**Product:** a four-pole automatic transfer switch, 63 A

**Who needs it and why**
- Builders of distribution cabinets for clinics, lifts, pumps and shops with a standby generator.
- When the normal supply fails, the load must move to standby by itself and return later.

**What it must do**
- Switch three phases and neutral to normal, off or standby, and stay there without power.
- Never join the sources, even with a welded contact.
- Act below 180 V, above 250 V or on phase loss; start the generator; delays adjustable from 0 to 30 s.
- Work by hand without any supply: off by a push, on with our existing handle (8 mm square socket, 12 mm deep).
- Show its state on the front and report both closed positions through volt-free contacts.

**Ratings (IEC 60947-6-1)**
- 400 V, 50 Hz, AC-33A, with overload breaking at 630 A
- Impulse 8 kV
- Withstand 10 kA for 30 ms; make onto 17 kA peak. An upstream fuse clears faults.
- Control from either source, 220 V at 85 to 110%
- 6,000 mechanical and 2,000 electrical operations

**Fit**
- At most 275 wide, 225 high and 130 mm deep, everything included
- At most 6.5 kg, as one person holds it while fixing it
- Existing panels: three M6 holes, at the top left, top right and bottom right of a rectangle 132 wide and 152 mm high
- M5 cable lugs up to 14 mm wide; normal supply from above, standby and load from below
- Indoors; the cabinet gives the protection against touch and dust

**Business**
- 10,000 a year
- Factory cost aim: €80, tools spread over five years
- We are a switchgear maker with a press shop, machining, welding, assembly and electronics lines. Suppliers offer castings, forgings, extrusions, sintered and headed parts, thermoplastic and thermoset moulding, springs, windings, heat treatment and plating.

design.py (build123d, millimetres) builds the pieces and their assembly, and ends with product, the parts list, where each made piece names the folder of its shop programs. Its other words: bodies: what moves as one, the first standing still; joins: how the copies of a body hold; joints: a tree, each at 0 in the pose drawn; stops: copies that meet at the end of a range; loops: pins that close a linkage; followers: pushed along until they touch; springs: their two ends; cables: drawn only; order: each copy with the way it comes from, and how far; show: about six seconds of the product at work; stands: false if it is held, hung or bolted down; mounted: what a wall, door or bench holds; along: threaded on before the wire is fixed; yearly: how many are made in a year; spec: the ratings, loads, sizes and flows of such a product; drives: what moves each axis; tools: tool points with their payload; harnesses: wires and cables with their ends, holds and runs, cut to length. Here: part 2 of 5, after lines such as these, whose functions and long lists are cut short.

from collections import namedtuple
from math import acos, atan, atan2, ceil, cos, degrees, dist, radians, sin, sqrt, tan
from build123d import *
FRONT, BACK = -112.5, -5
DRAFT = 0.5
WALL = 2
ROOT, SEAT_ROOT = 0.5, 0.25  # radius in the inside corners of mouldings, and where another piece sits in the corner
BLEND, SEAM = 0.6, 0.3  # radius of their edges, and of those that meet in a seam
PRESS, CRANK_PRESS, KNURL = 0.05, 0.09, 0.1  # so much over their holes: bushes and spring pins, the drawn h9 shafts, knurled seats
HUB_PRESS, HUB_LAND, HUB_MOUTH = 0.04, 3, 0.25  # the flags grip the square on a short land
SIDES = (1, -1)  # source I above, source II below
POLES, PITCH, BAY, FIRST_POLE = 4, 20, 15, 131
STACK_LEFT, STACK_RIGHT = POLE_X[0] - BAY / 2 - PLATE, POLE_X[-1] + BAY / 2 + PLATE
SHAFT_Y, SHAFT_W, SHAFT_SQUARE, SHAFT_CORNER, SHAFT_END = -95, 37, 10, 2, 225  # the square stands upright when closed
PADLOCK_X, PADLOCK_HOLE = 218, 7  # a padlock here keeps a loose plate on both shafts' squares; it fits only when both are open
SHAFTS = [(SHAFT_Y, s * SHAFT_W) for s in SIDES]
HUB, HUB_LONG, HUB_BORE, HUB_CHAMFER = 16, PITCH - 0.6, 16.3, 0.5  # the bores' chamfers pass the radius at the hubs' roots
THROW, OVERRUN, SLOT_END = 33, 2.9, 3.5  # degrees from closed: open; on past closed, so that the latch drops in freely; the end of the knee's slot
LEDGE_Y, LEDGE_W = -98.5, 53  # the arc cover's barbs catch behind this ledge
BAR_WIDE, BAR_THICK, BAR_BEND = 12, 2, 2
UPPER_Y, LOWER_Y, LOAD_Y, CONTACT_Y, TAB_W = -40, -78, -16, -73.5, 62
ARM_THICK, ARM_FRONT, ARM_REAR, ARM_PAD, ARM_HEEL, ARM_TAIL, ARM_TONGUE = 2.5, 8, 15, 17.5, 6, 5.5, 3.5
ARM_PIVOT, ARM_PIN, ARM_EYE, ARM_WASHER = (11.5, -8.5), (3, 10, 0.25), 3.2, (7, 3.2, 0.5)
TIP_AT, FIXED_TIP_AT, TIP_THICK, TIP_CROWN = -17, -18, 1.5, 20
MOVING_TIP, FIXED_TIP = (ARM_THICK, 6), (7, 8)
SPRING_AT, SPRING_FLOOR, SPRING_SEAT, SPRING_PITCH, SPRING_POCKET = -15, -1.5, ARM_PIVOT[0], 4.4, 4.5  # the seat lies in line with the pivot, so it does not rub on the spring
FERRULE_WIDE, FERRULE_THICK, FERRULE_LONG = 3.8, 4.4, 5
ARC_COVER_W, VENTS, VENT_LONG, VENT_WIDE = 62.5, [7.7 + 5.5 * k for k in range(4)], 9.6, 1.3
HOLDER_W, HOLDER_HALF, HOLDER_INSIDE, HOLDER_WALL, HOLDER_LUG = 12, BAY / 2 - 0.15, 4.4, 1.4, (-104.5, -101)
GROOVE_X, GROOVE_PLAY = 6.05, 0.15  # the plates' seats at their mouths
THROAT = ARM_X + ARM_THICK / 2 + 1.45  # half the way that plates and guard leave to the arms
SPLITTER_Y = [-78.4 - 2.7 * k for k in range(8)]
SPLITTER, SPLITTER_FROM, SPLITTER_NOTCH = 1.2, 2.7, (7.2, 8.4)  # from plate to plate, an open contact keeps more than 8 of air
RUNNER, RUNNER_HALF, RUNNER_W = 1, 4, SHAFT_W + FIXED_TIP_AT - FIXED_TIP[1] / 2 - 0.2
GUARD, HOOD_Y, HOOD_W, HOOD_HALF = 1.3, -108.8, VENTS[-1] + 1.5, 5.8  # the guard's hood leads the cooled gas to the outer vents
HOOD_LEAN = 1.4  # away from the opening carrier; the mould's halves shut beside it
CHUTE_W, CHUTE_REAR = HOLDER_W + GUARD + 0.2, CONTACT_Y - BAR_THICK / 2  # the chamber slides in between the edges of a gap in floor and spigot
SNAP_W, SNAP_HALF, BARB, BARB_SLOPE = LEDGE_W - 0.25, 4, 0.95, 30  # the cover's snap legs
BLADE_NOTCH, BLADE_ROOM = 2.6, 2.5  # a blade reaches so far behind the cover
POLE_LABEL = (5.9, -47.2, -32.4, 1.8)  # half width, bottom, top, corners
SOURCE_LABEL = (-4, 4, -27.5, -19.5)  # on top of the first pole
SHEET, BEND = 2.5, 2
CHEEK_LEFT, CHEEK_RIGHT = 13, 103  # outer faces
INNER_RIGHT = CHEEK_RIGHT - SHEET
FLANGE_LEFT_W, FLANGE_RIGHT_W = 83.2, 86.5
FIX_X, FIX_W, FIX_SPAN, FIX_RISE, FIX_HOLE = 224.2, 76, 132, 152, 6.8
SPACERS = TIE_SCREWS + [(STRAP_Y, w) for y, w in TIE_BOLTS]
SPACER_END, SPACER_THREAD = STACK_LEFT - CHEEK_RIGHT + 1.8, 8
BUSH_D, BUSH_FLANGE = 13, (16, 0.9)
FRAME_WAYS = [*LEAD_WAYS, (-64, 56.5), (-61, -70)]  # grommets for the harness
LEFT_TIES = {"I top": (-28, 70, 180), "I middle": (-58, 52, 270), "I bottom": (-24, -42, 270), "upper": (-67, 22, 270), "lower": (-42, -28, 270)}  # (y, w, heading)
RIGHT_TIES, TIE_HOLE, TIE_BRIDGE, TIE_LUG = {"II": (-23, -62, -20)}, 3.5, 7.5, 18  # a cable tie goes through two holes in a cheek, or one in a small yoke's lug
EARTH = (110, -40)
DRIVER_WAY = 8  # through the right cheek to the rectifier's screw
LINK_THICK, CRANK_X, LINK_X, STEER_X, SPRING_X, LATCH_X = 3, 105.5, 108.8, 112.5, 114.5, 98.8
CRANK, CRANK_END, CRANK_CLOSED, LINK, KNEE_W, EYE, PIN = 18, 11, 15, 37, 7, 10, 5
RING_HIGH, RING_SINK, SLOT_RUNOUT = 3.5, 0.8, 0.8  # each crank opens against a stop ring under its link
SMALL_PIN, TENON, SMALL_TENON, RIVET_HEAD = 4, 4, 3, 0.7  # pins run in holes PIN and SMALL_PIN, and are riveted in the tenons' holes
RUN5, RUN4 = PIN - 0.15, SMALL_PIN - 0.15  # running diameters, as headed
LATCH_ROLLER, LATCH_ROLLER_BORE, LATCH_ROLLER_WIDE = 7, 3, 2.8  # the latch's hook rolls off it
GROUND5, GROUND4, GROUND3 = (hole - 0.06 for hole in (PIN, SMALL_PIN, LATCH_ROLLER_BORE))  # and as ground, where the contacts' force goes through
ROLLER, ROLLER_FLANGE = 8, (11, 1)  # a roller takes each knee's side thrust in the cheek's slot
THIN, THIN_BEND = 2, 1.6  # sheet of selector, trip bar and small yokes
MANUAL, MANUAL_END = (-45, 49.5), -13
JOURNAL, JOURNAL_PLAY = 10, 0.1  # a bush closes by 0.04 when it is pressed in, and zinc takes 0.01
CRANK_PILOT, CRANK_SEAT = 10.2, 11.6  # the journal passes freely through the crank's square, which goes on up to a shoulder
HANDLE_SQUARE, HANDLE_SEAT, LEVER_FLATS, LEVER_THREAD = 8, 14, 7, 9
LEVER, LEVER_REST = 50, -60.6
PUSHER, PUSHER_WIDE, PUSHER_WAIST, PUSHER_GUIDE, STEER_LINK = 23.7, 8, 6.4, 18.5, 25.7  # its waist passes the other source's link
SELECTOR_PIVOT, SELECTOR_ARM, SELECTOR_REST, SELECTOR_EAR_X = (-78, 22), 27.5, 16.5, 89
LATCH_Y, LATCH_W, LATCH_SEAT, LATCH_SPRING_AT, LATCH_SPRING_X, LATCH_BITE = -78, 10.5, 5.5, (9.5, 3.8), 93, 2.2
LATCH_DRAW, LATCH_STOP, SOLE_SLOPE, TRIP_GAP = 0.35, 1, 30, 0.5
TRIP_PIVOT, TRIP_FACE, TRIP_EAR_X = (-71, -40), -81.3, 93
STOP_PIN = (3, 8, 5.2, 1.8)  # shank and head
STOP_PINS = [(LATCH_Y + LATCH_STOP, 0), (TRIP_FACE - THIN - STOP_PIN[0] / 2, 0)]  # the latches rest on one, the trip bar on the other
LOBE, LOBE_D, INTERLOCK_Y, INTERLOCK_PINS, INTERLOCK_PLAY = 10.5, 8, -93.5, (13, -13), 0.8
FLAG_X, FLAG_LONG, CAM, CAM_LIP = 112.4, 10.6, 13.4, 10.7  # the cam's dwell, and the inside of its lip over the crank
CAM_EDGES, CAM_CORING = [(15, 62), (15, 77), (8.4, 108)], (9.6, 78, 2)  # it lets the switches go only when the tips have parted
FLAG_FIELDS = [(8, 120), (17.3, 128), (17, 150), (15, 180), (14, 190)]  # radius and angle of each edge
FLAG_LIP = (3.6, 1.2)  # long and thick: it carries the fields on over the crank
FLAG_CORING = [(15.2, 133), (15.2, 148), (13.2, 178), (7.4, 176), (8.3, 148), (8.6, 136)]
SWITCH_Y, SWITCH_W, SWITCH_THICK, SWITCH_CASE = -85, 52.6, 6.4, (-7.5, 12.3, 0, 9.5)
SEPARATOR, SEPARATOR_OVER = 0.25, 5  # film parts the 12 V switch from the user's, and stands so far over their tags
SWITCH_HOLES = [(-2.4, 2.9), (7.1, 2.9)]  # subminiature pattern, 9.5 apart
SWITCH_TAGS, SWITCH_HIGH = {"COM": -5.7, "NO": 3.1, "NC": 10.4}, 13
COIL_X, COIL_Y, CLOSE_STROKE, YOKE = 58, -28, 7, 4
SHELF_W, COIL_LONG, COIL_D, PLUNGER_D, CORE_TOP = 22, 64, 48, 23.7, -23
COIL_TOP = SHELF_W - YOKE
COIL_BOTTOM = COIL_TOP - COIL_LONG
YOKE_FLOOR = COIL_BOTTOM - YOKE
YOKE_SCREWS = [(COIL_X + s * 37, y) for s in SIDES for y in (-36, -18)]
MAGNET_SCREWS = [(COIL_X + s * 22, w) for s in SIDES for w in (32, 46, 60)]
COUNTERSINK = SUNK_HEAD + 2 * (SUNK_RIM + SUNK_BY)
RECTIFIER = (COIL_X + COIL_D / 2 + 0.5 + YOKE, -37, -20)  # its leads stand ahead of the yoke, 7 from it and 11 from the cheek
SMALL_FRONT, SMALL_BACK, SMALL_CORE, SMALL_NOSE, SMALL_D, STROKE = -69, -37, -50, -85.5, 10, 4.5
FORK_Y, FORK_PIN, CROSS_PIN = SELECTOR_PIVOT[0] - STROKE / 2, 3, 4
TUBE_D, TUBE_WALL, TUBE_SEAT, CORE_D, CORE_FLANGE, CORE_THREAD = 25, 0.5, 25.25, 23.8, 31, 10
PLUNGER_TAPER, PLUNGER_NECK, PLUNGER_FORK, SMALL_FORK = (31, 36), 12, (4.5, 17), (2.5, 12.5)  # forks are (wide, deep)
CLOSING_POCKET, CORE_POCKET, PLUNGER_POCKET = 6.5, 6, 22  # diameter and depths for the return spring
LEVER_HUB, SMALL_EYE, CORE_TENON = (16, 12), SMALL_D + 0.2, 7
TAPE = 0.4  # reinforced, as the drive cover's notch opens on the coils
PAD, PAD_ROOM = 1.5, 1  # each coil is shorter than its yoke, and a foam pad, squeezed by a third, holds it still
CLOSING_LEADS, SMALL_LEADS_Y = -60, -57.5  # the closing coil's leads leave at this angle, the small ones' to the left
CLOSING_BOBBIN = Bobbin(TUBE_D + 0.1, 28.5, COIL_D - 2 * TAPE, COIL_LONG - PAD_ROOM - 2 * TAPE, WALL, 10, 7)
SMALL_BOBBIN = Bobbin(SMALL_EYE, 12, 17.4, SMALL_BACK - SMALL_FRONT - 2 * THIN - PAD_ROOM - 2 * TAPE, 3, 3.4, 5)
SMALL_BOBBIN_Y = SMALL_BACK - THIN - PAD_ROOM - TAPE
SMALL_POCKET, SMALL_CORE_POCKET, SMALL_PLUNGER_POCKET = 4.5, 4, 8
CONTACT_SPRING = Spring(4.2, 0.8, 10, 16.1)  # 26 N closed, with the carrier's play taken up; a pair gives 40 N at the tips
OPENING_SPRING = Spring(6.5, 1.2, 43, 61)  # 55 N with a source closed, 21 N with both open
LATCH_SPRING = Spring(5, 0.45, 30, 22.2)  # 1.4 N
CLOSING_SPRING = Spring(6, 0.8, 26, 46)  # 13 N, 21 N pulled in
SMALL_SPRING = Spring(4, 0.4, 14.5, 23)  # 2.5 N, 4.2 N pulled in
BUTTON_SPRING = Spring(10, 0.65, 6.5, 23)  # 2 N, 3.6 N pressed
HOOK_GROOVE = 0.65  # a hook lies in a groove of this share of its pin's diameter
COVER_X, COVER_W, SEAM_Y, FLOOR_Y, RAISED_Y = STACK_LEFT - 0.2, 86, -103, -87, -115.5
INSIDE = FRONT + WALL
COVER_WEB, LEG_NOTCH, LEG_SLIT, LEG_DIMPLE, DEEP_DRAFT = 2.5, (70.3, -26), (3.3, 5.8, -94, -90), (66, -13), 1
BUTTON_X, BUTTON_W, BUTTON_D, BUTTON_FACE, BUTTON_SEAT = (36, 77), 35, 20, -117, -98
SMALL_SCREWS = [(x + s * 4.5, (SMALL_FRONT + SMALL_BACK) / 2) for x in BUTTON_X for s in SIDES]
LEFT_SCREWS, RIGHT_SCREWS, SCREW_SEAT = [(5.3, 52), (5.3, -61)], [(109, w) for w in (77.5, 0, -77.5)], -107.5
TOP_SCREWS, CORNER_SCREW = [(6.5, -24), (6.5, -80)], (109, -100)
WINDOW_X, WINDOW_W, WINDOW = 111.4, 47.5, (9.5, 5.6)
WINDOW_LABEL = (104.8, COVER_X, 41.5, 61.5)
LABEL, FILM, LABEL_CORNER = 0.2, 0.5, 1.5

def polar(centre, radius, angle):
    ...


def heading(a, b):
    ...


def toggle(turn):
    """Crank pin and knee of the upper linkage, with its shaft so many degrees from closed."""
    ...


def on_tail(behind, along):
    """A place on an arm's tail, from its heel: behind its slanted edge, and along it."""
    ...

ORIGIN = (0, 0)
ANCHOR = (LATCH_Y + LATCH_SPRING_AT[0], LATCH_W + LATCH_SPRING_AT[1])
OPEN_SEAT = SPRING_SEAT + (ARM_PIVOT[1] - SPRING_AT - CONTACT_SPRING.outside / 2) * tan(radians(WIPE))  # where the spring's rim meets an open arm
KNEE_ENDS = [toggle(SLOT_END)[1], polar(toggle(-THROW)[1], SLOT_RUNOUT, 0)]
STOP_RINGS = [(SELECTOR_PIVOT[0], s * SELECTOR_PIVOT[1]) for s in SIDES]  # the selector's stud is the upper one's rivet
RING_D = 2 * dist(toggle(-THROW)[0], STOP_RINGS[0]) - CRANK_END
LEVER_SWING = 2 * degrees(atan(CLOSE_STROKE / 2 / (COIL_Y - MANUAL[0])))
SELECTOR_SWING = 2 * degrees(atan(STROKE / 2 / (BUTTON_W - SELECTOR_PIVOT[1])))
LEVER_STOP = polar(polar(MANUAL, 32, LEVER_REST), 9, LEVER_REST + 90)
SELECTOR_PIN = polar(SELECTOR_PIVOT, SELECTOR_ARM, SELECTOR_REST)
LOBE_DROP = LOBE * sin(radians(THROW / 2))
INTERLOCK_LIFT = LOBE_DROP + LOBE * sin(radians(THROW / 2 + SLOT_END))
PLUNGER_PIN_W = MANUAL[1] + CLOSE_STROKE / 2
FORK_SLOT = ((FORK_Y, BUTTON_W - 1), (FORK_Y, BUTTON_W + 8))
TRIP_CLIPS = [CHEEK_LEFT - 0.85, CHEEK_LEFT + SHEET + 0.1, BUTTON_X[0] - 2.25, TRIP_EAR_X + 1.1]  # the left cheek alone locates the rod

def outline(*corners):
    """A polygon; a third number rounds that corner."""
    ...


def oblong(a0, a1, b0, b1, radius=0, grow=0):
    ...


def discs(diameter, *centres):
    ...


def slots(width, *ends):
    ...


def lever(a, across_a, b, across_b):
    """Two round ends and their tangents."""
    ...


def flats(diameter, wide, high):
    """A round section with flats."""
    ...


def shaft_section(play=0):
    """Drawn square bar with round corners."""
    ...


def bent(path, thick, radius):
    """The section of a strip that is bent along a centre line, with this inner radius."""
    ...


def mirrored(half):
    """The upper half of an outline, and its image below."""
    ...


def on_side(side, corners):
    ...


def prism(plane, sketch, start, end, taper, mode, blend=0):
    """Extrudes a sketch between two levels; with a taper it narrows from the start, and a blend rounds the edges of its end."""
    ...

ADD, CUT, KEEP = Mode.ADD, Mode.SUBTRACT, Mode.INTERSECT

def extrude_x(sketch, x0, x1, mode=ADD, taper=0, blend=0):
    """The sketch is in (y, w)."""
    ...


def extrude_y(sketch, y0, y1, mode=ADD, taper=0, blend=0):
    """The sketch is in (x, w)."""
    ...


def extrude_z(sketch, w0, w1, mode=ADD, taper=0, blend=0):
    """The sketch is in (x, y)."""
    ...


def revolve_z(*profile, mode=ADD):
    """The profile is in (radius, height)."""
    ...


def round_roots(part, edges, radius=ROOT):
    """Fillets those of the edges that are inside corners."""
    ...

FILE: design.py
def make_contact_arm():
    """The ferrule is welded into the step of its tail."""
    back, toe = FERRULE_THICK + ARM_TONGUE, TIP_AT - 4
    front = [(SPRING_SEAT, toe, 2), (SPRING_SEAT, SPRING_AT + 2.8, 1), (ARM_FRONT, ARM_PIVOT[1] - 2, 2), (ARM_FRONT, ARM_PIVOT[1], 5)]
    tail = [(0, 0, 0.5), (FERRULE_THICK, 0, 0.5), (FERRULE_THICK, ARM_TAIL, 0.5), (back, ARM_TAIL, 2), (back, -1, 3)]
    rear = [(ARM_REAR, -3, 3), (ARM_REAR, TIP_AT + 7.5, 3), (ARM_PAD, TIP_AT + 3), (ARM_PAD, toe, 0.8)]
    with BuildPart() as p:
        extrude_x(outline(*front, *[(*on_tail(behind, along), radius) for behind, along, radius in tail], *rear), -ARM_THICK / 2, ARM_THICK / 2)
        extrude_x(discs(ARM_EYE, ARM_PIVOT), -ARM_THICK, ARM_THICK, CUT)
    return p.part


def contact_tip(wide, long):
    with BuildPart() as p:
        extrude_y(oblong(-wide / 2, wide / 2, -long / 2, long / 2, 0.5), 0, TIP_THICK)
    return p.part


def make_moving_tip():
    """Crowned, so that it bears at its middle however far the arm has wiped."""
    with BuildPart() as p:
        add(contact_tip(*MOVING_TIP))
        extrude_x(discs(2 * TIP_CROWN).rotate(Axis.Z, 180).moved(Pos(TIP_THICK - TIP_CROWN, 0)), -ARM_THICK, ARM_THICK, KEEP)
    return p.part


def make_fixed_tip():
    return contact_tip(*FIXED_TIP)


def make_arc_runner():
    """Steel on the bridge's face screens its field, and leads the arc's root from either tip to the plates."""
    face = CONTACT_Y - BAR_THICK / 2
    with BuildPart() as p:
        extrude_y(oblong(-RUNNER_HALF, RUNNER_HALF, -RUNNER_W, RUNNER_W, 1), face, face - RUNNER)
    return p.part


def make_braid_ferrule():
    """A copper sleeve, crimped square over the rope's end."""
    with BuildPart() as p:
        extrude_y(oblong(-FERRULE_WIDE / 2, FERRULE_WIDE / 2, -FERRULE_THICK / 2, FERRULE_THICK / 2, 0.6), 0, FERRULE_LONG)
    return p.part


def make_arc_holder():
    """Two grooved cheeks and the wall that parts the two chambers; lugs on the cheeks locate the guards."""
    front, groove = INSIDE + 0.1, SPLITTER / 2 + GROOVE_PLAY
    with BuildPart() as p:
        for side in SIDES:
            for hand in SIDES:
                extrude_z(oblong(hand * HOLDER_INSIDE, hand * HOLDER_HALF, front, CHUTE_REAR - 0.2), 0, side * HOLDER_W, taper=DRAFT)
        extrude_z(oblong(-GROOVE_X, GROOVE_X, front + 0.1, CHUTE_REAR - RUNNER - 0.2), -HOLDER_WALL / 2, HOLDER_WALL / 2)
        round_roots(p, p.edges(Select.NEW).filter_by_position(Axis.Y, front + 1, CHUTE_REAR - RUNNER - 1))
        for side in SIDES:
            for y in SPLITTER_Y:
                extrude_z(oblong(-GROOVE_X, GROOVE_X, y - groove, y + groove), side * HOLDER_W, side * SPLITTER_FROM, CUT, DRAFT)
            for hand in SIDES:
                extrude_z(oblong(hand * HOLDER_INSIDE, hand * HOLDER_HALF, *HOLDER_LUG, ROOT, grow=-0.2), side * HOLDER_W, side * (HOLDER_W + GUARD), taper=DRAFT)
    return p.part


def make_splitter_plate():
    edge, top, (apex, shoulder) = GROOVE_X - GROOVE_PLAY, HOLDER_W - 0.2, SPLITTER_NOTCH
    half = [(edge, SPLITTER_FROM, 0.6), (edge, top, 0.6), (THROAT, top, 0.6), (THROAT, shoulder, 1)]
    with BuildPart() as p:
        extrude_y(outline(*half, (0, apex, 1), *[(-x, *rest) for x, *rest in reversed(half)]), -SPLITTER / 2, SPLITTER / 2)
    return p.part


HOOD = [(HOLDER_LUG[0], HOLDER_W + GUARD / 2), (HOOD_Y + HOOD_LEAN, HOLDER_W + GUARD / 2), (HOOD_Y, HOOD_W), (INSIDE + 0.2, HOOD_W)]


def make_arc_guard():
    """Shuts the plates in; its hood stands behind the outer vents, so that all gas has to pass between the plates."""
    rear, top = SPLITTER_Y[0] + SPLITTER, HOLDER_W + GUARD
    with BuildPart() as p:
        extrude_x(bent(HOOD, GUARD, ROOT), -HOLDER_HALF, HOLDER_HALF)
        extrude_z(oblong(-HOOD_HALF, HOOD_HALF, FRONT, rear), HOLDER_W, HOOD_W + GUARD, KEEP, DRAFT)
        extrude_z(oblong(-HOLDER_HALF + 0.1, HOLDER_HALF - 0.1, HOOD_Y + HOOD_LEAN + GUARD, rear, ROOT), HOLDER_W, top)
        extrude_z(oblong(-THROAT, THROAT, SPLITTER_Y[-1], CONTACT_Y, 1), HOLDER_W, top, CUT)
        for hand in SIDES:
            extrude_z(oblong(hand * HOLDER_INSIDE, hand * BAY, *HOLDER_LUG, ROOT), HOLDER_W, top, CUT)
    return p.part


def make_arc_cover():
    half, reach = BAY / 2 - 0.25, (VENT_LONG - VENT_WIDE) / 2
    with BuildPart() as p:
        extrude_y(oblong(-half, half, 0.2 - ARC_COVER_W, ARC_COVER_W - 0.2), INSIDE, FRONT, taper=1)
        extrude_y(oblong(0, BLADE_NOTCH, ARC_COVER_W - 1, ARC_COVER_W), INSIDE, FRONT, CUT)  # notch for a blade
        for side in SIDES:
            extrude_y(slots(VENT_WIDE, *[((-reach, side * w), (reach, side * w)) for w in VENTS]), INSIDE, FRONT, CUT)
            for hand in SIDES:
                extrude_y(outline(*on_side(side, [(hand * VENT_LONG / 2, 1.4, 0.6), (hand * VENT_LONG / 2, 2.7, 0.6), (hand * 2, 2.7), (hand * 3, 1.4)])), INSIDE, FRONT, CUT)
            barb = [(INSIDE, 0), (LEDGE_Y, 0), (LEDGE_Y + BARB * tan(radians(BARB_SLOPE)), BARB), (LEDGE_Y + 1, BARB), (LEDGE_Y + 3.5, -0.3), (LEDGE_Y + 3.5, -1.2), (INSIDE, -1.5)]
            extrude_x(outline(*[(y, side * (SNAP_W + w)) for y, w in barb]), -SNAP_HALF, SNAP_HALF)
    return p.part


def make_pole_label():
    half, bottom, top, corner = POLE_LABEL
    with BuildPart() as p:
        extrude_y(outline((-half, bottom), (half, bottom, corner), (half, top, corner), (-half, top, corner)), FRONT, FRONT - LABEL)
    return p.part


def make_source_label():
    with BuildPart() as p:
        extrude_z(oblong(*SOURCE_LABEL, 0.5), 0, LABEL)
    return p.part


SHAFT_LONG, SHAFT_SHOULDER, SHAFT_LEAD, SHAFT_NOSE, SHAFT_CENTRE = SHAFT_END - INNER_RIGHT, CRANK_X - LINK_THICK / 2 - INNER_RIGHT, 0.6, 9.5, 3.6


def make_contact_shaft():
    journal, nose, seat, stop = (JOURNAL - JOURNAL_PLAY) / 2, SHAFT_NOSE / 2, CRANK_SEAT / 2, SHAFT_SHOULDER + LINK_THICK
    with BuildPart() as p:
        revolve_z((0, 0), (journal - 0.4, 0), (journal, 0.4), (journal, SHAFT_SHOULDER), (seat, SHAFT_SHOULDER + SHAFT_LEAD), (seat, stop), (nose + 2, stop),
                  (nose + 2, SHAFT_LONG - 2), (nose, SHAFT_LONG), (SHAFT_CENTRE / 2, SHAFT_LONG), (0, SHAFT_LONG - SHAFT_CENTRE / 2))
        extrude_z(shaft_section(), 0, SHAFT_LONG, KEEP)
        extrude_y(discs(PADLOCK_HOLE, (0, PADLOCK_X - INNER_RIGHT)), -SHAFT_SQUARE, SHAFT_SQUARE, CUT)
    return p.part


# Frame


def tie_holes(ties):
    return discs(TIE_HOLE, *[polar((y, w), TIE_BRIDGE / 2, way + s * 90) for y, w, way in ties.values() for s in SIDES])


def make_frame():
    left, right, base, heel = CHEEK_LEFT + SHEET / 2, CHEEK_RIGHT - SHEET / 2, -SHEET / 2, -6.5
    edge, tab = INSIDE + 0.2, SCREW_SEAT + WALL + SHEET / 2
    with BuildPart() as p:
        extrude_z(bent([(left, -10), (left, base), (90, base)], SHEET, BEND), -68, 68)
        extrude_z(bent([(84, base), (right, base), (right, -10)], SHEET, BEND), -68, 80)
        extrude_y(outline((84, 70), (97, 70), (97, 82.5), (99.5, 82.5), (99.5, 86, 1.5), (84, 86, 1)), 0, -SHEET)  # left foot
        extrude_y(oblong(CHEEK_LEFT + 8, CHEEK_RIGHT - 8, -81, 0, 3), 0, -SHEET)  # an apron keeps the leads' loops off the panel
        extrude_y(slots(FIX_HOLE, ((FIX_X - FIX_SPAN, FIX_W), (80, FIX_W))), 0, -SHEET, CUT)
        for x, lip, w, front in ((left, COVER_WEB + 0.4, FLANGE_LEFT_W, FLOOR_Y), (right, STACK_LEFT - 0.2, FLANGE_RIGHT_W, edge)):
            extrude_y(bent(mirrored([(lip, w - SHEET / 2), (x, w - SHEET / 2)]), SHEET, BEND), heel, front)
        for x, w in LEFT_SCREWS:  # tabs for the controller
            extrude_x(oblong(FLOOR_Y, FLOOR_Y + 6.5, w - 7.5, w + 7.5), CHEEK_LEFT, CHEEK_LEFT + SHEET, CUT)
            extrude_z(bent([(left, FLOOR_Y + 8), (left, FLOOR_Y + SHEET / 2), (0.5, FLOOR_Y + SHEET / 2)], SHEET, BEND), w - 5, w + 5)
        extrude_x(oblong(edge, tab + 5, -7.5, 7.5), INNER_RIGHT, CHEEK_RIGHT, CUT)
        extrude_z(bent([(right, tab + 7), (right, tab), (115, tab)], SHEET, BEND), -5, 5)
        extrude_y(discs(4.5, *LEFT_SCREWS), FLOOR_Y, FLOOR_Y + SHEET, CUT)
        extrude_y(discs(4.5, RIGHT_SCREWS[1]), tab - SHEET, tab + SHEET, CUT)
        with Locations(*[Plane((x, 0, w), z_dir=BEHIND) for x, w in MAGNET_SCREWS]):
            CounterSinkHole(3.4 / 2, COUNTERSINK / 2, SHEET, 90)
        extrude_z(discs(4.5, *TOP_SCREWS), -FLANGE_LEFT_W, FLANGE_LEFT_W, CUT)
        extrude_z(discs(4.5, CORNER_SCREW), -FLANGE_RIGHT_W, FLANGE_RIGHT_W, CUT)
        extrude_z(slots(SHEET, ((115.2, -93), (120, -93))), 0, FLANGE_RIGHT_W, CUT)
        extrude_z(discs(4.5, EARTH), -FLANGE_RIGHT_W, 0, CUT)
        extrude_x(discs(BUSH_D, MANUAL), CHEEK_LEFT, CHEEK_RIGHT, CUT)
        extrude_x(discs(PIN + 0.2, TRIP_PIVOT), CHEEK_LEFT, CHEEK_RIGHT, CUT)
        extrude_x(tie_holes(LEFT_TIES), CHEEK_LEFT, CHEEK_LEFT + SHEET, CUT)
        for holes in (  # in the right cheek
            tie_holes(RIGHT_TIES),
            discs(BUSH_D, *SHAFTS),
            discs(PIN, *SPACERS, *STOP_RINGS, LEVER_STOP),
            discs(LATCH_SEAT, *mirrored([(LATCH_Y, LATCH_W)])),
            discs(SMALL_TENON, *[(INTERLOCK_Y, w) for w in INTERLOCK_PINS]),
            discs(STOP_PIN[0], *STOP_PINS),
            discs(2, *mirrored([(SWITCH_Y + y, SWITCH_W + w) for y, w in SWITCH_HOLES])),
            discs(9.5, *FRAME_WAYS),
            discs(DRIVER_WAY, RECTIFIER[1:]),
            slots(ROLLER + 0.15, *[on_side(s, KNEE_ENDS) for s in SIDES]),
            slots(PIN + 1.5, (SELECTOR_PIN, polar(SELECTOR_PIVOT, SELECTOR_ARM, SELECTOR_REST - SELECTOR_SWING))),
        ):
            extrude_x(holes, INNER_RIGHT, CHEEK_RIGHT, CUT)
    return p.part


def make_bush():
    seat, (flange, thick) = (BUSH_D + PRESS) / 2, BUSH_FLANGE
    with BuildPart() as p:
        revolve_z((JOURNAL / 2, -SHEET), (seat - 0.5, -SHEET), (seat - 0.2, 0.3 - SHEET), (seat, 0.3 - SHEET), (seat, 0), (flange / 2, 0), (flange / 2, thick), (JOURNAL / 2, thick))
    return p.part


BLOCK, BLOCK_FRONT, BLOCK_TOP = (8, 11, 12), SCREW_SEAT + WALL, FLANGE_RIGHT_W - SHEET


def make_corner_block():
    """Takes a cover screw from the front and its own from the flange."""
    wide, long, high = BLOCK
    with BuildPart() as p:
        extrude_y(oblong(-wide / 2, wide / 2, BLOCK_TOP - high, BLOCK_TOP), BLOCK_FRONT, BLOCK_FRONT + long)
        extrude_y(discs(4, (0, RIGHT_SCREWS[0][1])), BLOCK_FRONT, BLOCK_FRONT + long, CUT)
        extrude_z(discs(4, (0, CORNER_SCREW[1])), BLOCK_TOP, BLOCK_TOP - high, CUT)
    return p.part


# Pins and posts


def tenon(diameter, grip):
    """Passes through a plate under the shoulder at z = 0, and is riveted over."""
    head = diameter / 2 + 0.8
    return [(0, -grip - RIVET_HEAD), (head - 0.2, -grip - RIVET_HEAD), (head, -grip), (diameter / 2, -grip), (diameter / 2, 0)]


def ring_tenon():
    """Passes through the cheek and a stop ring, and is riveted into the ring's countersink."""
    grip = SHEET + RING_HIGH
    return [(0, -grip - 0.2), (PIN / 2, -grip - 0.2), (PIN / 2 + RING_SINK, -grip), (PIN / 2, RING_SINK - grip), (PIN / 2, 0)]


def clip_groove(diameter, at):
    """The groove for a DIN 6799 clip, as part of a pin's profile."""
    root, wide = CLIP_GROOVES[round(diameter)]
    return [(diameter / 2, at), (root / 2, at), (root / 2, at + wide), (diameter / 2, at + wide)]


def spring_groove(diameter, at):
    root, wide = HOOK_GROOVE * diameter, 2
    return [(diameter / 2, at - wide / 2), (root / 2, at - wide / 2), (root / 2, at + wide / 2), (diameter / 2, at + wide / 2)]


def pin_end(diameter, at):
    return [(diameter / 2, at - 0.3), (diameter / 2 - 0.3, at), (0, at)]


def collar(diameter, long, then):
    return [(diameter / 2, 0), (diameter / 2, long), (then / 2, long)]


def round_piece(*profile):
    with BuildPart() as p:
        revolve_z(*profile)
    return p.part


CLIP_GROOVES = {3: (2.3, 0.65), 4: (3.2, 0.65), 5: (4, 0.75), 10: (8, 1.05)}  # root and width, by shaft
CRANK_FACE, LINK_FACE, STEER_FACE, LATCH_FACE = CRANK_X - LINK_THICK / 2, LINK_X - LINK_THICK / 2, STEER_X + THIN / 2 + 0.1, LATCH_X - LINK_THICK / 2
CRANK_BACK, LINK_BACK, EAR_BACK = CRANK_FACE + LINK_THICK, LINK_FACE + LINK_THICK, SELECTOR_EAR_X + THIN / 2
CLIP_AT = LINK_BACK + 0.1 - CRANK_BACK
ANCHOR_D, ANCHOR_SEAT, ROD_END, ROLLER_X = 4, 3, 2.2, CHEEK_RIGHT + 0.1
KNEE_COLLAR, KNEE_STEP, KNEE_GROOVE = LINK_FACE - ROLLER_X - ROLLER_FLANGE[1] - 0.1, LINK_FACE - LATCH_FACE - LINK_THICK, LINK_FACE - LATCH_FACE
KNEE_END = KNEE_GROOVE + 1.5
POST_SEAT, POST_GROOVE = SHEET + 0.1, CHEEK_RIGHT - LATCH_FACE + 0.1


def make_spacer():
    floor = SPACER_END - SPACER_THREAD
    return round_piece(*tenon(PIN, SHEET), *collar(8, STACK_LEFT - CHEEK_RIGHT, 6), (3, SPACER_END), (2, SPACER_END), (2, floor), (1.65, floor), (1.65, floor - 3), (0, floor - 4))


def make_lever_stop():
    return round_piece(*tenon(PIN, SHEET), (4, 0), *pin_end(8, CRANK_BACK + 0.1 - CHEEK_RIGHT))


def make_stop_ring():
    return round_piece((PIN / 2, 0), (RING_D / 2, 0), (RING_D / 2, RING_HIGH), (PIN / 2 + RING_SINK, RING_HIGH), (PIN / 2, RING_HIGH - RING_SINK))


def make_stop_rivet():
    return round_piece(*ring_tenon(), (3.5, 0), *pin_end(7, 2.5))


def make_crank_pin():
    hook = SPRING_X - CRANK_BACK
    return round_piece(*tenon(TENON, LINK_THICK), (GROUND5 / 2, 0), *clip_groove(GROUND5, CLIP_AT), *spring_groove(GROUND5, hook), *pin_end(GROUND5, hook + 2))


def make_pusher_pin():
    return round_piece(*tenon(TENON, LINK_THICK), (RUN5 / 2, 0), *clip_groove(RUN5, CLIP_AT), *pin_end(RUN5, CLIP_AT + 2))


def make_knee_pin():
    """Its collar, relieved at the tenon's root, keeps the knee roller in its slot; the latch roller turns on its end."""
    *tail, (root, _) = tenon(TENON, LINK_THICK)
    relief = [(root, 0.2), (root + 0.2, 0.4), (root + 0.5, 0.4), (root + 0.9, 0)]
    return round_piece(*tail, *relief, *collar(7.5, KNEE_COLLAR, GROUND5), (GROUND5 / 2, KNEE_STEP), (GROUND3 / 2, KNEE_STEP),
                       *clip_groove(GROUND3, KNEE_GROOVE), *pin_end(GROUND3, KNEE_END))


def make_knee_roller():
    flange, thick = ROLLER_FLANGE
    return round_piece((PIN / 2, -SHEET), (ROLLER / 2, -SHEET), (ROLLER / 2, 0), *collar(flange, thick, PIN))


def make_latch_roller():
    return tube(LATCH_ROLLER, LATCH_ROLLER_BORE, LATCH_ROLLER_WIDE)


def make_guide_pin():
    groove = STEER_FACE - LINK_BACK
    return round_piece(*tenon(SMALL_TENON, LINK_THICK), *collar(5.5, groove - THIN - 0.2, RUN4), *clip_groove(RUN4, groove), *pin_end(RUN4, groove + 1.8))


def make_selector_pin():
    groove = STEER_FACE - EAR_BACK
    return round_piece(*tenon(TENON, THIN), *collar(PIN, groove - THIN - 0.2, RUN4), *clip_groove(RUN4, groove), *pin_end(RUN4, groove + 1.8))


def make_selector_stud():
    groove = INNER_RIGHT - BUTTON_X[1] + THIN / 2 + 0.1
    return round_piece(*ring_tenon(), *collar(7, INNER_RIGHT - EAR_BACK - 0.1, RUN5), *clip_groove(RUN5, groove), *pin_end(RUN5, groove + 2))


def make_latch_post():
    """Its knurled seat is pressed through the cheek, up to the head; a latch turns on its inner end."""
    return round_piece((0, -2), (3.5, -2), (3.5, 0), *collar(LATCH_SEAT + KNURL, POST_SEAT, GROUND4),
                       *clip_groove(GROUND4, POST_GROOVE), *pin_end(GROUND4, POST_GROOVE + 1.8))


def make_anchor_pin():
    """Its knurled seat is pressed into the latch, up to the shoulder."""
    hook, seat = LATCH_FACE - LATCH_SPRING_X, (ANCHOR_SEAT + KNURL) / 2
    return round_piece((0, 0.1 - LINK_THICK), (seat - 0.2, 0.1 - LINK_THICK), (seat, 0.5 - LINK_THICK), (seat, 0), (ANCHOR_D / 2, 0),
                       *spring_groove(ANCHOR_D, hook), *pin_end(ANCHOR_D, hook + 2))


def make_interlock_pin():
    head = CRANK_BACK + 0.2 - CHEEK_RIGHT
    return round_piece(*tenon(SMALL_TENON, SHEET), *collar(RUN4, head, 7), *pin_end(7, head + 1.4))


def make_trip_rod():
    grooves = [point for x in TRIP_CLIPS for point in clip_groove(PIN, x - CHEEK_LEFT)]
    return round_piece((0, -ROD_END), (PIN / 2 - 0.3, -ROD_END), (PIN / 2, 0.3 - ROD_END), *grooves, *pin_end(PIN, CHEEK_RIGHT - CHEEK_LEFT))


# Linkage


def flat(*sketches, holes=(), thick=LINK_THICK):
    """A blanked plate about its middle plane."""
    with BuildPart() as p:
        for sketch in sketches:
            extrude_x(sketch, -thick / 2, thick / 2)
        for hole in holes:
            extrude_x(hole, -thick, thick, CUT)
    return p.part


def make_crank():
    pin, lobe = polar(ORIGIN, CRANK, CRANK_CLOSED), polar(ORIGIN, LOBE, 180 + THROW / 2)
    return flat(lever(ORIGIN, 17, pin, CRANK_END), discs(LOBE_D, lobe), slots(6.5, (ORIGIN, lobe)), holes=[shaft_section(-CRANK_PRESS), discs(CRANK_PILOT), discs(TENON, pin)])


def make_source_link():
    return flat(lever(ORIGIN, EYE + 1.2, (LINK, 0), EYE), holes=[discs(PIN), discs(TENON, (LINK, 0))])

def make_latch():
    """The hook's face is an arc about a point beside the pivot, so the load draws the hook in however deep it bites.
    Its foot rests on a stop pin, and its tail stands clear of the trip bar."""
    knee_y, knee_w = toggle(0)[1]
    knee, tail = (knee_y - LATCH_Y, knee_w - LATCH_W), TRIP_FACE + TRIP_GAP - LATCH_Y
    sole = polar((LATCH_STOP, -LATCH_W), STOP_PIN[0] / 2, 90 - SOLE_SLOPE)
    toe, instep = polar(sole, 1.9, -SOLE_SLOPE), polar(sole, -1, -SOLE_SLOPE)
    centre = polar(ORIGIN, LATCH_DRAW, heading(ORIGIN, knee) + 90)
    radius, throat = dist(centre, knee) + LATCH_ROLLER / 2, knee[1] + LATCH_ROLLER / 2 + 0.4
    tip_y, tip_w = polar(centre, radius, heading(centre, knee) - degrees(LATCH_BITE / radius))
    with BuildSketch() as hook:
        add(outline((0, 3.5), (9, 7.4, 3), (18, 6, 3), (24.5, 3.2, 1), (24.5, 0.4, 1), (tip_y + 1.1, tip_w, 0.4), (toe[0], tip_w), (*toe, 0.5), (*instep, 1), (tail - 0.1, instep[1], 1.3), (tail + 0.5, 0)))
        add(discs(2 * radius, centre) & outline((6.5, throat, 1), (2 * radius, throat), (2 * radius, toe[1]), toe, (toe[0], -5, 3)), mode=CUT)
        for corner, round_by in (((tip_y, tip_w), 0.3), ((radius, throat), 0.5)):
            fillet(hook.vertices().sort_by_distance(corner)[0], round_by)
    return flat(discs(10.2), hook.sketch, holes=[discs(SMALL_PIN), discs(ANCHOR_SEAT, LATCH_SPRING_AT)])


def make_drive_lever():
    """A scallop in its front edge passes the roller of an open knee."""
    holes = [flats(JOURNAL + 0.05, JOURNAL + 1, LEVER_FLATS + 0.05), discs(TENON, (LEVER, 0)), discs(2 * EYE, (LEVER - 7.5, -14))]
    return flat(lever(ORIGIN, 18, (22, 0), 9.9), slots(EYE, (ORIGIN, (LEVER, 0))), holes=holes)


def make_pusher():
    shank = mirrored([(0, PUSHER_WAIST / 2), (PUSHER_GUIDE - 4, PUSHER_WAIST / 2, 5), (PUSHER_GUIDE, PUSHER_WIDE / 2, 5), (PUSHER, PUSHER_WIDE / 2, 1.5)])
    return flat(discs(EYE + 1.2), outline(*shank), holes=[discs(PIN), discs(SMALL_TENON, (PUSHER_GUIDE, 0))])


def make_selector_link():
    return flat(slots(8.5, (ORIGIN, (STEER_LINK, 0))), holes=[discs(SMALL_PIN, ORIGIN, (STEER_LINK, 0))], thick=THIN)


def make_interlock_bar():
    """Stands between the cranks' lobes, and is too long for both to be closed."""
    end, low = SHAFT_W - LOBE_D / 2 - INTERLOCK_PLAY / 2, -LOBE_DROP - INTERLOCK_PLAY / 2
    body = mirrored([(INTERLOCK_Y - 5.3, 9.5, 1), (-109, 11, 1), (-109, end, 1), (-103.8, end, 1), (-103.8, 27, 2), (INTERLOCK_Y + 5.3, 21, 2)])
    guides = slots(SMALL_PIN, *[((INTERLOCK_Y, w), (INTERLOCK_Y, w - INTERLOCK_LIFT)) for w in INTERLOCK_PINS])
    return flat(outline(*[(y, w + low, r) for y, w, r in body]), holes=[guides])


SELECTOR_WEB_W = SELECTOR_PIVOT[1] - 11


def make_selector():
    x, (y, w), half = BUTTON_X[1], SELECTOR_PIVOT, THIN / 2
    fork = outline((y - 4.5, w), (y + 4.5, w), (FORK_Y + 4.3, BUTTON_W - 1, 3), (FORK_Y + 4.3, BUTTON_W + 4, 1), (FORK_Y - 4.1, BUTTON_W + 4, 1), (FORK_Y - 4.1, BUTTON_W - 1, 3))
    with BuildPart() as p:
        extrude_y(bent([(x, w), (x, SELECTOR_WEB_W), (SELECTOR_EAR_X, SELECTOR_WEB_W), (SELECTOR_EAR_X, w)], THIN, THIN_BEND), y - 4.5, y + 4.5)
        extrude_x(fork, x - half, x + half)
        extrude_x(discs(10, SELECTOR_PIVOT), x - half, x + half)
        extrude_x(lever(SELECTOR_PIVOT, 10, SELECTOR_PIN, 9.5), EAR_BACK - THIN, EAR_BACK)
        extrude_x(slots(FORK_PIN + 0.15, FORK_SLOT), x - half, x + half, CUT)
        extrude_x(discs(PIN, SELECTOR_PIVOT), x - half, EAR_BACK, CUT)
        extrude_x(discs(TENON, SELECTOR_PIN), EAR_BACK - THIN, EAR_BACK, CUT)
    return p.part


def make_trip_bar():
    x, y, w, web = BUTTON_X[0], -73.5, TRIP_PIVOT[1], TRIP_FACE - 1
    tongue = mirrored([(96, -3.6, 3), (INNER_RIGHT - 0.7, -3.6, 0.5)])
    with BuildPart() as p:
        extrude_z(bent([(x, y), (x, web), (x + 10, web)], THIN, THIN_BEND), w - 6, 22)
        extrude_z(bent([(x + 8, web), (TRIP_EAR_X, web), (TRIP_EAR_X, y)], THIN, THIN_BEND), w - 6, w + 6)
        extrude_y(outline((x + 8, w), (87, w), (87, -25, 5), *tongue, (72, 6), (x + 10, 22), (x + 8, 22)), web - 1, web + 1)
        extrude_x(outline((y, 20), (y, 28, 3), (FORK_Y + 4.3, 32, 3), (FORK_Y + 4.3, BUTTON_W + 4, 1), (FORK_Y - 4.3, BUTTON_W + 4, 1), (FORK_Y - 4.3, 27, 2), (web + 2.6, 24), (web + 2.6, 20)), x - 1, x + 1)
        extrude_x(slots(FORK_PIN + 0.15, FORK_SLOT), x - 1, x + 1, CUT)
        for ear in (x, TRIP_EAR_X):
            extrude_x(oblong(y - 5, TRIP_PIVOT[0] + 6, w - 6, w + 6, 3), ear - 1, ear + 1)
        extrude_x(discs(PIN + 0.2, TRIP_PIVOT), x - 1, TRIP_EAR_X + 1, CUT)
    return p.part


MANUAL_LONG, MANUAL_GROOVE = CRANK_BACK - 0.2 - MANUAL_END, INNER_RIGHT - 1.25 - MANUAL_END  # clip and drive lever locate it on the right cheek


def make_manual_shaft():
    """Along z from the square for the handle to the flats for the drive lever."""
    radius, end, floor = (JOURNAL - JOURNAL_PLAY) / 2, MANUAL_LONG, MANUAL_LONG - LEVER_THREAD
    with BuildPart() as p:
        revolve_z((0, 0), (radius - 1.2, 0), (radius, 1.2), *clip_groove(2 * radius, MANUAL_GROOVE), (radius, end - 0.3), (radius - 0.3, end), (2, end), (2, floor), (1.65, floor), (1.65, floor - 3), (0, floor - 4))
        for turn in range(0, 360, 90):
            extrude_z(oblong(HANDLE_SQUARE / 2, 6, -5, 5).rotate(Axis.Z, turn), 0, HANDLE_SEAT, CUT)
        for turn in (90, 270):
            extrude_z(oblong(LEVER_FLATS / 2, 6, -5, 5).rotate(Axis.Z, turn + LEVER_REST), CRANK_FACE - MANUAL_END, end, CUT)
        extrude_y(discs(CROSS_PIN, (0, COIL_X - MANUAL_END)), -JOURNAL, JOURNAL, CUT)
    return p.part


def make_closing_lever():
    tilt, arm, (hub, long) = LEVER_SWING / 2, COIL_Y - MANUAL[0], LEVER_HUB
    with BuildPart() as p:
        extrude_x(discs(hub), -long / 2, long / 2)
        extrude_x(lever(ORIGIN, 15, polar(ORIGIN, arm, tilt), 13), -2, 2)
        extrude_x(slots(PIN + 0.15, (polar(ORIGIN, arm - 1, tilt), polar(ORIGIN, arm + 10, tilt))), -2, 2, CUT)
        extrude_x(discs(JOURNAL), -long, long, CUT)
        extrude_z(discs(CROSS_PIN), -hub, hub, CUT)
    return p.part


def make_flag():
    """A hub with a sector that has one field for ON and one for OFF, and the cam for two microswitches."""
    half, (lip_long, lip_thick), (core_radius, core_angle, core) = FLAG_LONG / 2, FLAG_LIP, CAM_CORING
    with BuildSketch() as cam:
        add(outline(ORIGIN, *[polar(ORIGIN, r, a) for r, a in CAM_EDGES]))
        Circle(CAM, mode=KEEP)
        fillet(cam.vertices().sort_by_distance((0, 0, 0))[-2:], 2 * ROOT)
    with BuildSketch() as lip:
        add(cam.sketch)
        Circle(CAM_LIP, mode=CUT)
        fillet(lip.vertices().sort_by_distance((0, 0, 0))[:2], ROOT)
    with BuildPart() as p:
        for sketch in (outline(ORIGIN, *[polar(ORIGIN, r, a) for r, a in FLAG_FIELDS]), discs(HUB + 1), cam.sketch):
            extrude_x(sketch, -half, half, taper=DRAFT)
        round_roots(p, p.edges(), 2 * ROOT)
        for sketch in (lip.sketch, bent([polar(ORIGIN, r - lip_thick / 2 - 0.1, a) for r, a in FLAG_FIELDS[1:-1]], lip_thick, 2 * ROOT)):
            extrude_x(sketch, -half, -half - lip_long, taper=DRAFT)
        for coring in (outline(*[(*polar(ORIGIN, r, a), 2 * ROOT) for r, a in FLAG_CORING]), discs(core, polar(ORIGIN, core_radius, core_angle))):
            extrude_x(coring, half, WALL - half, CUT, DRAFT, BLEND)
        extrude_x(shaft_section(HUB_MOUTH), half, HUB_LAND - half, CUT, DRAFT)
        extrude_x(shaft_section(-HUB_PRESS), half, -half, CUT)
    return p.part


def make_switch_separator():
    front, rear, bottom, _ = SWITCH_CASE
    return flat(oblong(front - 2, rear + 2, bottom, SWITCH_HIGH + SEPARATOR_OVER, 1), holes=[discs(2.3, *SWITCH_HOLES)], thick=SEPARATOR)


def make_lower_flag():
    with BuildPart() as p:
        mirror(make_flag(), Plane.XY)
    return p.part


# Solenoids


def make_magnet_plate():
    """Closes the big yoke, carries the two small solenoids and is screwed to the frame's base."""
    middle, back = SHELF_W - YOKE / 2, -SHEET - YOKE / 2
    with BuildPart() as p:
        extrude_x(bent([(-14, middle), (back, middle), (back, 66)], YOKE, YOKE), COIL_X - 29, COIL_X + 29)
        left, right = BUTTON_X[0] - 10, BUTTON_X[1] + 10
        extrude_z(outline((COIL_X - 41.5, -12, 2), (COIL_X + 41.5, -12, 2), (COIL_X + 41.5, -43, 2), (right, -43, 2), (right, SMALL_FRONT, 2), (left, SMALL_FRONT, 2), (left, -43, 2), (COIL_X - 41.5, -43, 2)), COIL_TOP, SHELF_W)
        extrude_y(oblong(COIL_X - 15, COIL_X + 15, 36, 75, 4), -SHEET, -SHEET - YOKE, CUT)
        extrude_z(discs(TUBE_SEAT, (COIL_X, COIL_Y)), COIL_TOP, SHELF_W, CUT)
        extrude_z(discs(4.5, *YOKE_SCREWS), COIL_TOP, SHELF_W, CUT)
        extrude_z(discs(3.4, *SMALL_SCREWS), COIL_TOP, SHELF_W, CUT)
        extrude_y(discs(3, *MAGNET_SCREWS), -SHEET, -SHEET - YOKE, CUT)
    return p.part


def make_closing_yoke():
    leg, top, bottom = COIL_D / 2 + 0.5 + YOKE / 2, COIL_TOP - YOKE / 2, YOKE_FLOOR - YOKE / 2
    hat = [(-41.5, top), (-leg, top), (-leg, bottom), (leg, bottom), (leg, top), (41.5, top)]
    with BuildPart() as p:
        extrude_y(bent([(COIL_X + x, w) for x, w in hat], YOKE, YOKE), -SHEET, -43)
        ends = p.edges().filter_by(Axis.Z).group_by(Axis.X)
        fillet(ends[0] + ends[-1], 2)
        extrude_z(discs(4, *YOKE_SCREWS), COIL_TOP, COIL_TOP - YOKE, CUT)
        extrude_z(discs(6.6, (COIL_X, COIL_Y)), YOKE_FLOOR, YOKE_FLOOR - YOKE, CUT)
        extrude_x(discs(3, RECTIFIER[1:]), RECTIFIER[0], RECTIFIER[0] - YOKE, CUT)
    return p.part


def make_closing_core():
    floor, radius, pocket = YOKE_FLOOR + CORE_THREAD, CORE_D / 2, CLOSING_POCKET / 2
    return round_piece((0, floor + 5), (2.5, floor + 3.5), (2.5, floor), (3, floor), (3, YOKE_FLOOR), (CORE_FLANGE / 2 - 0.5, YOKE_FLOOR), (CORE_FLANGE / 2, YOKE_FLOOR + 0.5), (CORE_FLANGE / 2, COIL_BOTTOM),
                       (radius, COIL_BOTTOM), (radius, CORE_TOP - 0.5), (radius - 0.5, CORE_TOP), (pocket, CORE_TOP), (pocket, CORE_TOP - CORE_POCKET), (0, CORE_TOP - CORE_POCKET))


PLUNGER_FACE, PLUNGER_TOP = CORE_TOP + CLOSE_STROKE, PLUNGER_PIN_W + 6
SMALL_PLUNGER = SMALL_CORE - STROKE - SMALL_NOSE


def make_closing_plunger():
    radius, pocket, (wide, deep) = PLUNGER_D / 2, CLOSING_POCKET / 2, PLUNGER_FORK
    with BuildPart() as p:
        revolve_z((0, PLUNGER_FACE + PLUNGER_POCKET), (pocket, PLUNGER_FACE + PLUNGER_POCKET), (pocket, PLUNGER_FACE), (radius - 0.5, PLUNGER_FACE), (radius, PLUNGER_FACE + 0.5),
                  (radius, PLUNGER_TAPER[0]), (PLUNGER_NECK / 2, PLUNGER_TAPER[1]), *pin_end(PLUNGER_NECK, PLUNGER_TOP))
        extrude_z(oblong(-wide / 2, wide / 2, -radius, radius), PLUNGER_TOP - deep, PLUNGER_TOP, CUT)
        extrude_x(discs(PIN, (0, PLUNGER_PIN_W)), -radius, radius, CUT)
    return p.part


def tube(outside, inside, long):
    with BuildPart() as p:
        extrude_z(discs(outside), 0, long)
        extrude_z(discs(inside), 0, long, CUT)
    return p.part


def bobbin(size):
    bore, barrel, flange, long, cheek, *_ = size
    mouth, rim = bore / 2 + long / 2 * tan(radians(DRAFT)), cheek - (flange - barrel) / 2 * tan(radians(3 * DRAFT))
    return round_piece((mouth, 0), (flange / 2, 0), (flange / 2, rim), (barrel / 2, cheek, ROOT), (barrel / 2, long - cheek, ROOT), (flange / 2, long - rim), (flange / 2, long), (mouth, long), (bore / 2, long / 2))


def coil_on(size):
    long = size.long - 2 * size.cheek
    return round_piece((size.barrel / 2, 0, ROOT), (size.coil / 2, 0), (size.coil / 2, long), (size.barrel / 2, long, ROOT))


def tape_on(size, angle, height):
    """Polyester tape covers winding and cheeks, and is cuffed in over both ends; the leads leave by a window on the open side."""
    radius, long = size.coil / 2, size.long
    cuff = radius - size.cuff
    with BuildPart() as p:
        revolve_z((cuff, 0), (radius, 0), (radius, long), (cuff, long), (cuff, long + TAPE), (radius + TAPE, long + TAPE), (radius + TAPE, -TAPE), (cuff, -TAPE))
        prism(Plane((0, 0, height), z_dir=(*polar(ORIGIN, 1, angle), 0)), discs(size.window), 0, size.coil, 0, CUT)
    return p.part


def make_core_tube():
    return tube(TUBE_D, TUBE_D - 2 * TUBE_WALL, SHELF_W - COIL_BOTTOM)


def make_closing_bobbin():
    return bobbin(CLOSING_BOBBIN)


def make_closing_coil():
    """45 ohms: 4.4 A from rectified 220 V. At 85% of that it pulls 245 N across the open gap, 335 N at 4, 485 N at 1.8, where the tips touch,
    570 N at 1, where the latch drops, and 660 N at 0.5. The springs ask 135 N at first, 285 N where the tips touch and 300 N at the latch;
    with dry joints, 205, 430 and 450 N."""
    return coil_on(CLOSING_BOBBIN)


def make_closing_coil_tape():
    return tape_on(CLOSING_BOBBIN, CLOSING_LEADS, COIL_LONG / 2 - TAPE)


def make_closing_coil_pad():
    return tube(COIL_D - 8, CLOSING_BOBBIN.barrel, PAD)


SMALL_FLOOR, SMALL_THREADS = SHELF_W - BUTTON_W, [(x - BUTTON_X[0], y) for x, y in SMALL_SCREWS[:2]]


def bent_small_yoke():
    floor = SMALL_FLOOR
    with BuildPart() as p:
        extrude_x(bent([(SMALL_FRONT + 1, TIE_LUG), (SMALL_FRONT + 1, floor + 1), (SMALL_BACK - 1, floor + 1), (SMALL_BACK - 1, SMALL_D - 1)], THIN, THIN_BEND), -10, 10)
        extrude_y(discs(SMALL_EYE), SMALL_FRONT, SMALL_FRONT + THIN, CUT)
        extrude_y(discs(CORE_TENON), SMALL_BACK - THIN, SMALL_BACK, CUT)
        extrude_y(discs(TIE_HOLE, (0, TIE_LUG - 5)), SMALL_FRONT, SMALL_FRONT + THIN, CUT)
        extrude_z(discs(3, *SMALL_THREADS), floor, floor + THIN, CUT)
    return p.part


def make_small_yoke():
    """Drawn collars make its threads as long as they are wide."""
    with BuildPart() as p:
        add(bent_small_yoke())
        extrude_z(discs(3 + THIN, *SMALL_THREADS) - discs(3, *SMALL_THREADS), SMALL_FLOOR, SMALL_FLOOR + 3)
    return p.part


def make_small_core():
    """It goes in through the coil, and its tenon is riveted into the yoke's back."""
    long, radius, pocket = SMALL_BACK - THIN - SMALL_CORE, SMALL_D / 2, SMALL_POCKET / 2
    return round_piece(*tenon(CORE_TENON, THIN), (radius, 0), (radius, long - 0.3), (radius - 0.3, long), (pocket, long), (pocket, long - SMALL_CORE_POCKET), (0, long - SMALL_CORE_POCKET))


def make_small_plunger():
    long, radius, pocket, (wide, deep) = SMALL_PLUNGER, SMALL_D / 2, SMALL_POCKET / 2, SMALL_FORK
    with BuildPart() as p:
        revolve_z((0, 0), (radius - 0.3, 0), (radius, 0.3), (radius, long - 0.3), (radius - 0.3, long), (pocket, long), (pocket, long - SMALL_PLUNGER_POCKET), (0, long - SMALL_PLUNGER_POCKET))
        extrude_z(oblong(-wide / 2, wide / 2, -SMALL_D, SMALL_D), 0, deep, CUT)
        extrude_x(discs(FORK_PIN, (0, FORK_Y - SMALL_NOSE)), -SMALL_D, SMALL_D, CUT)
    return p.part


def make_small_bobbin():
    """A groove parts each cheek into two thin flanges."""
    _, barrel, flange, long, cheek, *_ = SMALL_BOBBIN
    with BuildPart() as p:
        add(bobbin(SMALL_BOBBIN))
        for middle in (cheek / 2, long - cheek / 2):
            revolve_z(*[(r, middle + z, *rest) for r, z, *rest in mirrored([(flange / 2, 0.55), (barrel / 2, 0.45, SEAT_ROOT)])], mode=CUT)
    return p.part


def make_small_coil():
    """104 ohms: 1.9 A from rectified 220 V. At 85% of that it pulls 24 N across the open gap, and 30 N where the trip bar meets the latch,
    which asks 14 N greased, 25 N dry."""
    return coil_on(SMALL_BOBBIN)


def make_small_coil_tape():
    return tape_on(SMALL_BOBBIN, 180, SMALL_BOBBIN_Y - SMALL_LEADS_Y)


def make_small_coil_pad():
    return tube(SMALL_BOBBIN.coil, SMALL_EYE + 0.4, PAD)


def spring(size, fitted):
    """The room that its coils fill."""
    return tube(size.outside, size.outside - 2 * size.wire, fitted)


def hook_reach(size, pin):
    return (HOOK_GROOVE * pin + size.wire) / 2


def hooked_spring(size, pin, apart):
    """Its end loops go round two pins that lie along y."""
    reach = hook_reach(size, pin)
    with BuildPart() as p:
        add(spring(size, apart + 2 * reach))
        extrude_y(slots(pin + 0.1, (ORIGIN, (0, reach)), ((0, apart + reach), (0, apart + 2 * reach))), -size.outside, size.outside, CUT)
    return p.part


def make_contact_spring():
    return spring(CONTACT_SPRING, SPRING_SEAT - SPRING_FLOOR)


def make_open_contact_spring():
    """The same spring, with its arm on the heel."""
    return spring(CONTACT_SPRING, OPEN_SEAT - SPRING_FLOOR)


def make_opening_spring():
    """It runs from crank pin to crank pin, and opens whichever source is closed."""
    return hooked_spring(OPENING_SPRING, GROUND5, dist(*CRANK_PINS))


def make_latch_spring():
    return hooked_spring(LATCH_SPRING, ANCHOR_D, 2 * ANCHOR[1])


def make_closing_spring():
    return spring(CLOSING_SPRING, CORE_POCKET + CLOSE_STROKE + PLUNGER_POCKET)


def make_small_spring():
    return spring(SMALL_SPRING, SMALL_CORE_POCKET + STROKE + SMALL_PLUNGER_POCKET)


def make_button_spring():
    return spring(BUTTON_SPRING, BUTTON_SEAT - BUTTON_FACE - WALL)


# Controller and covers


def window(side, grow=0):
    return oblong(WINDOW_X - WINDOW[0] / 2, WINDOW_X + WINDOW[0] / 2, side * WINDOW_W - WINDOW[1] / 2, side * WINDOW_W + WINDOW[1] / 2, grow, grow)


def window_label_outline(side, grow=0):
    left, right, low, high = WINDOW_LABEL
    corner = LABEL_CORNER + grow
    return outline(*on_side(side, [(left - grow, low - grow, corner), (right + grow, low - grow), (right + grow, high + grow), (left - grow, high + grow, corner)]))
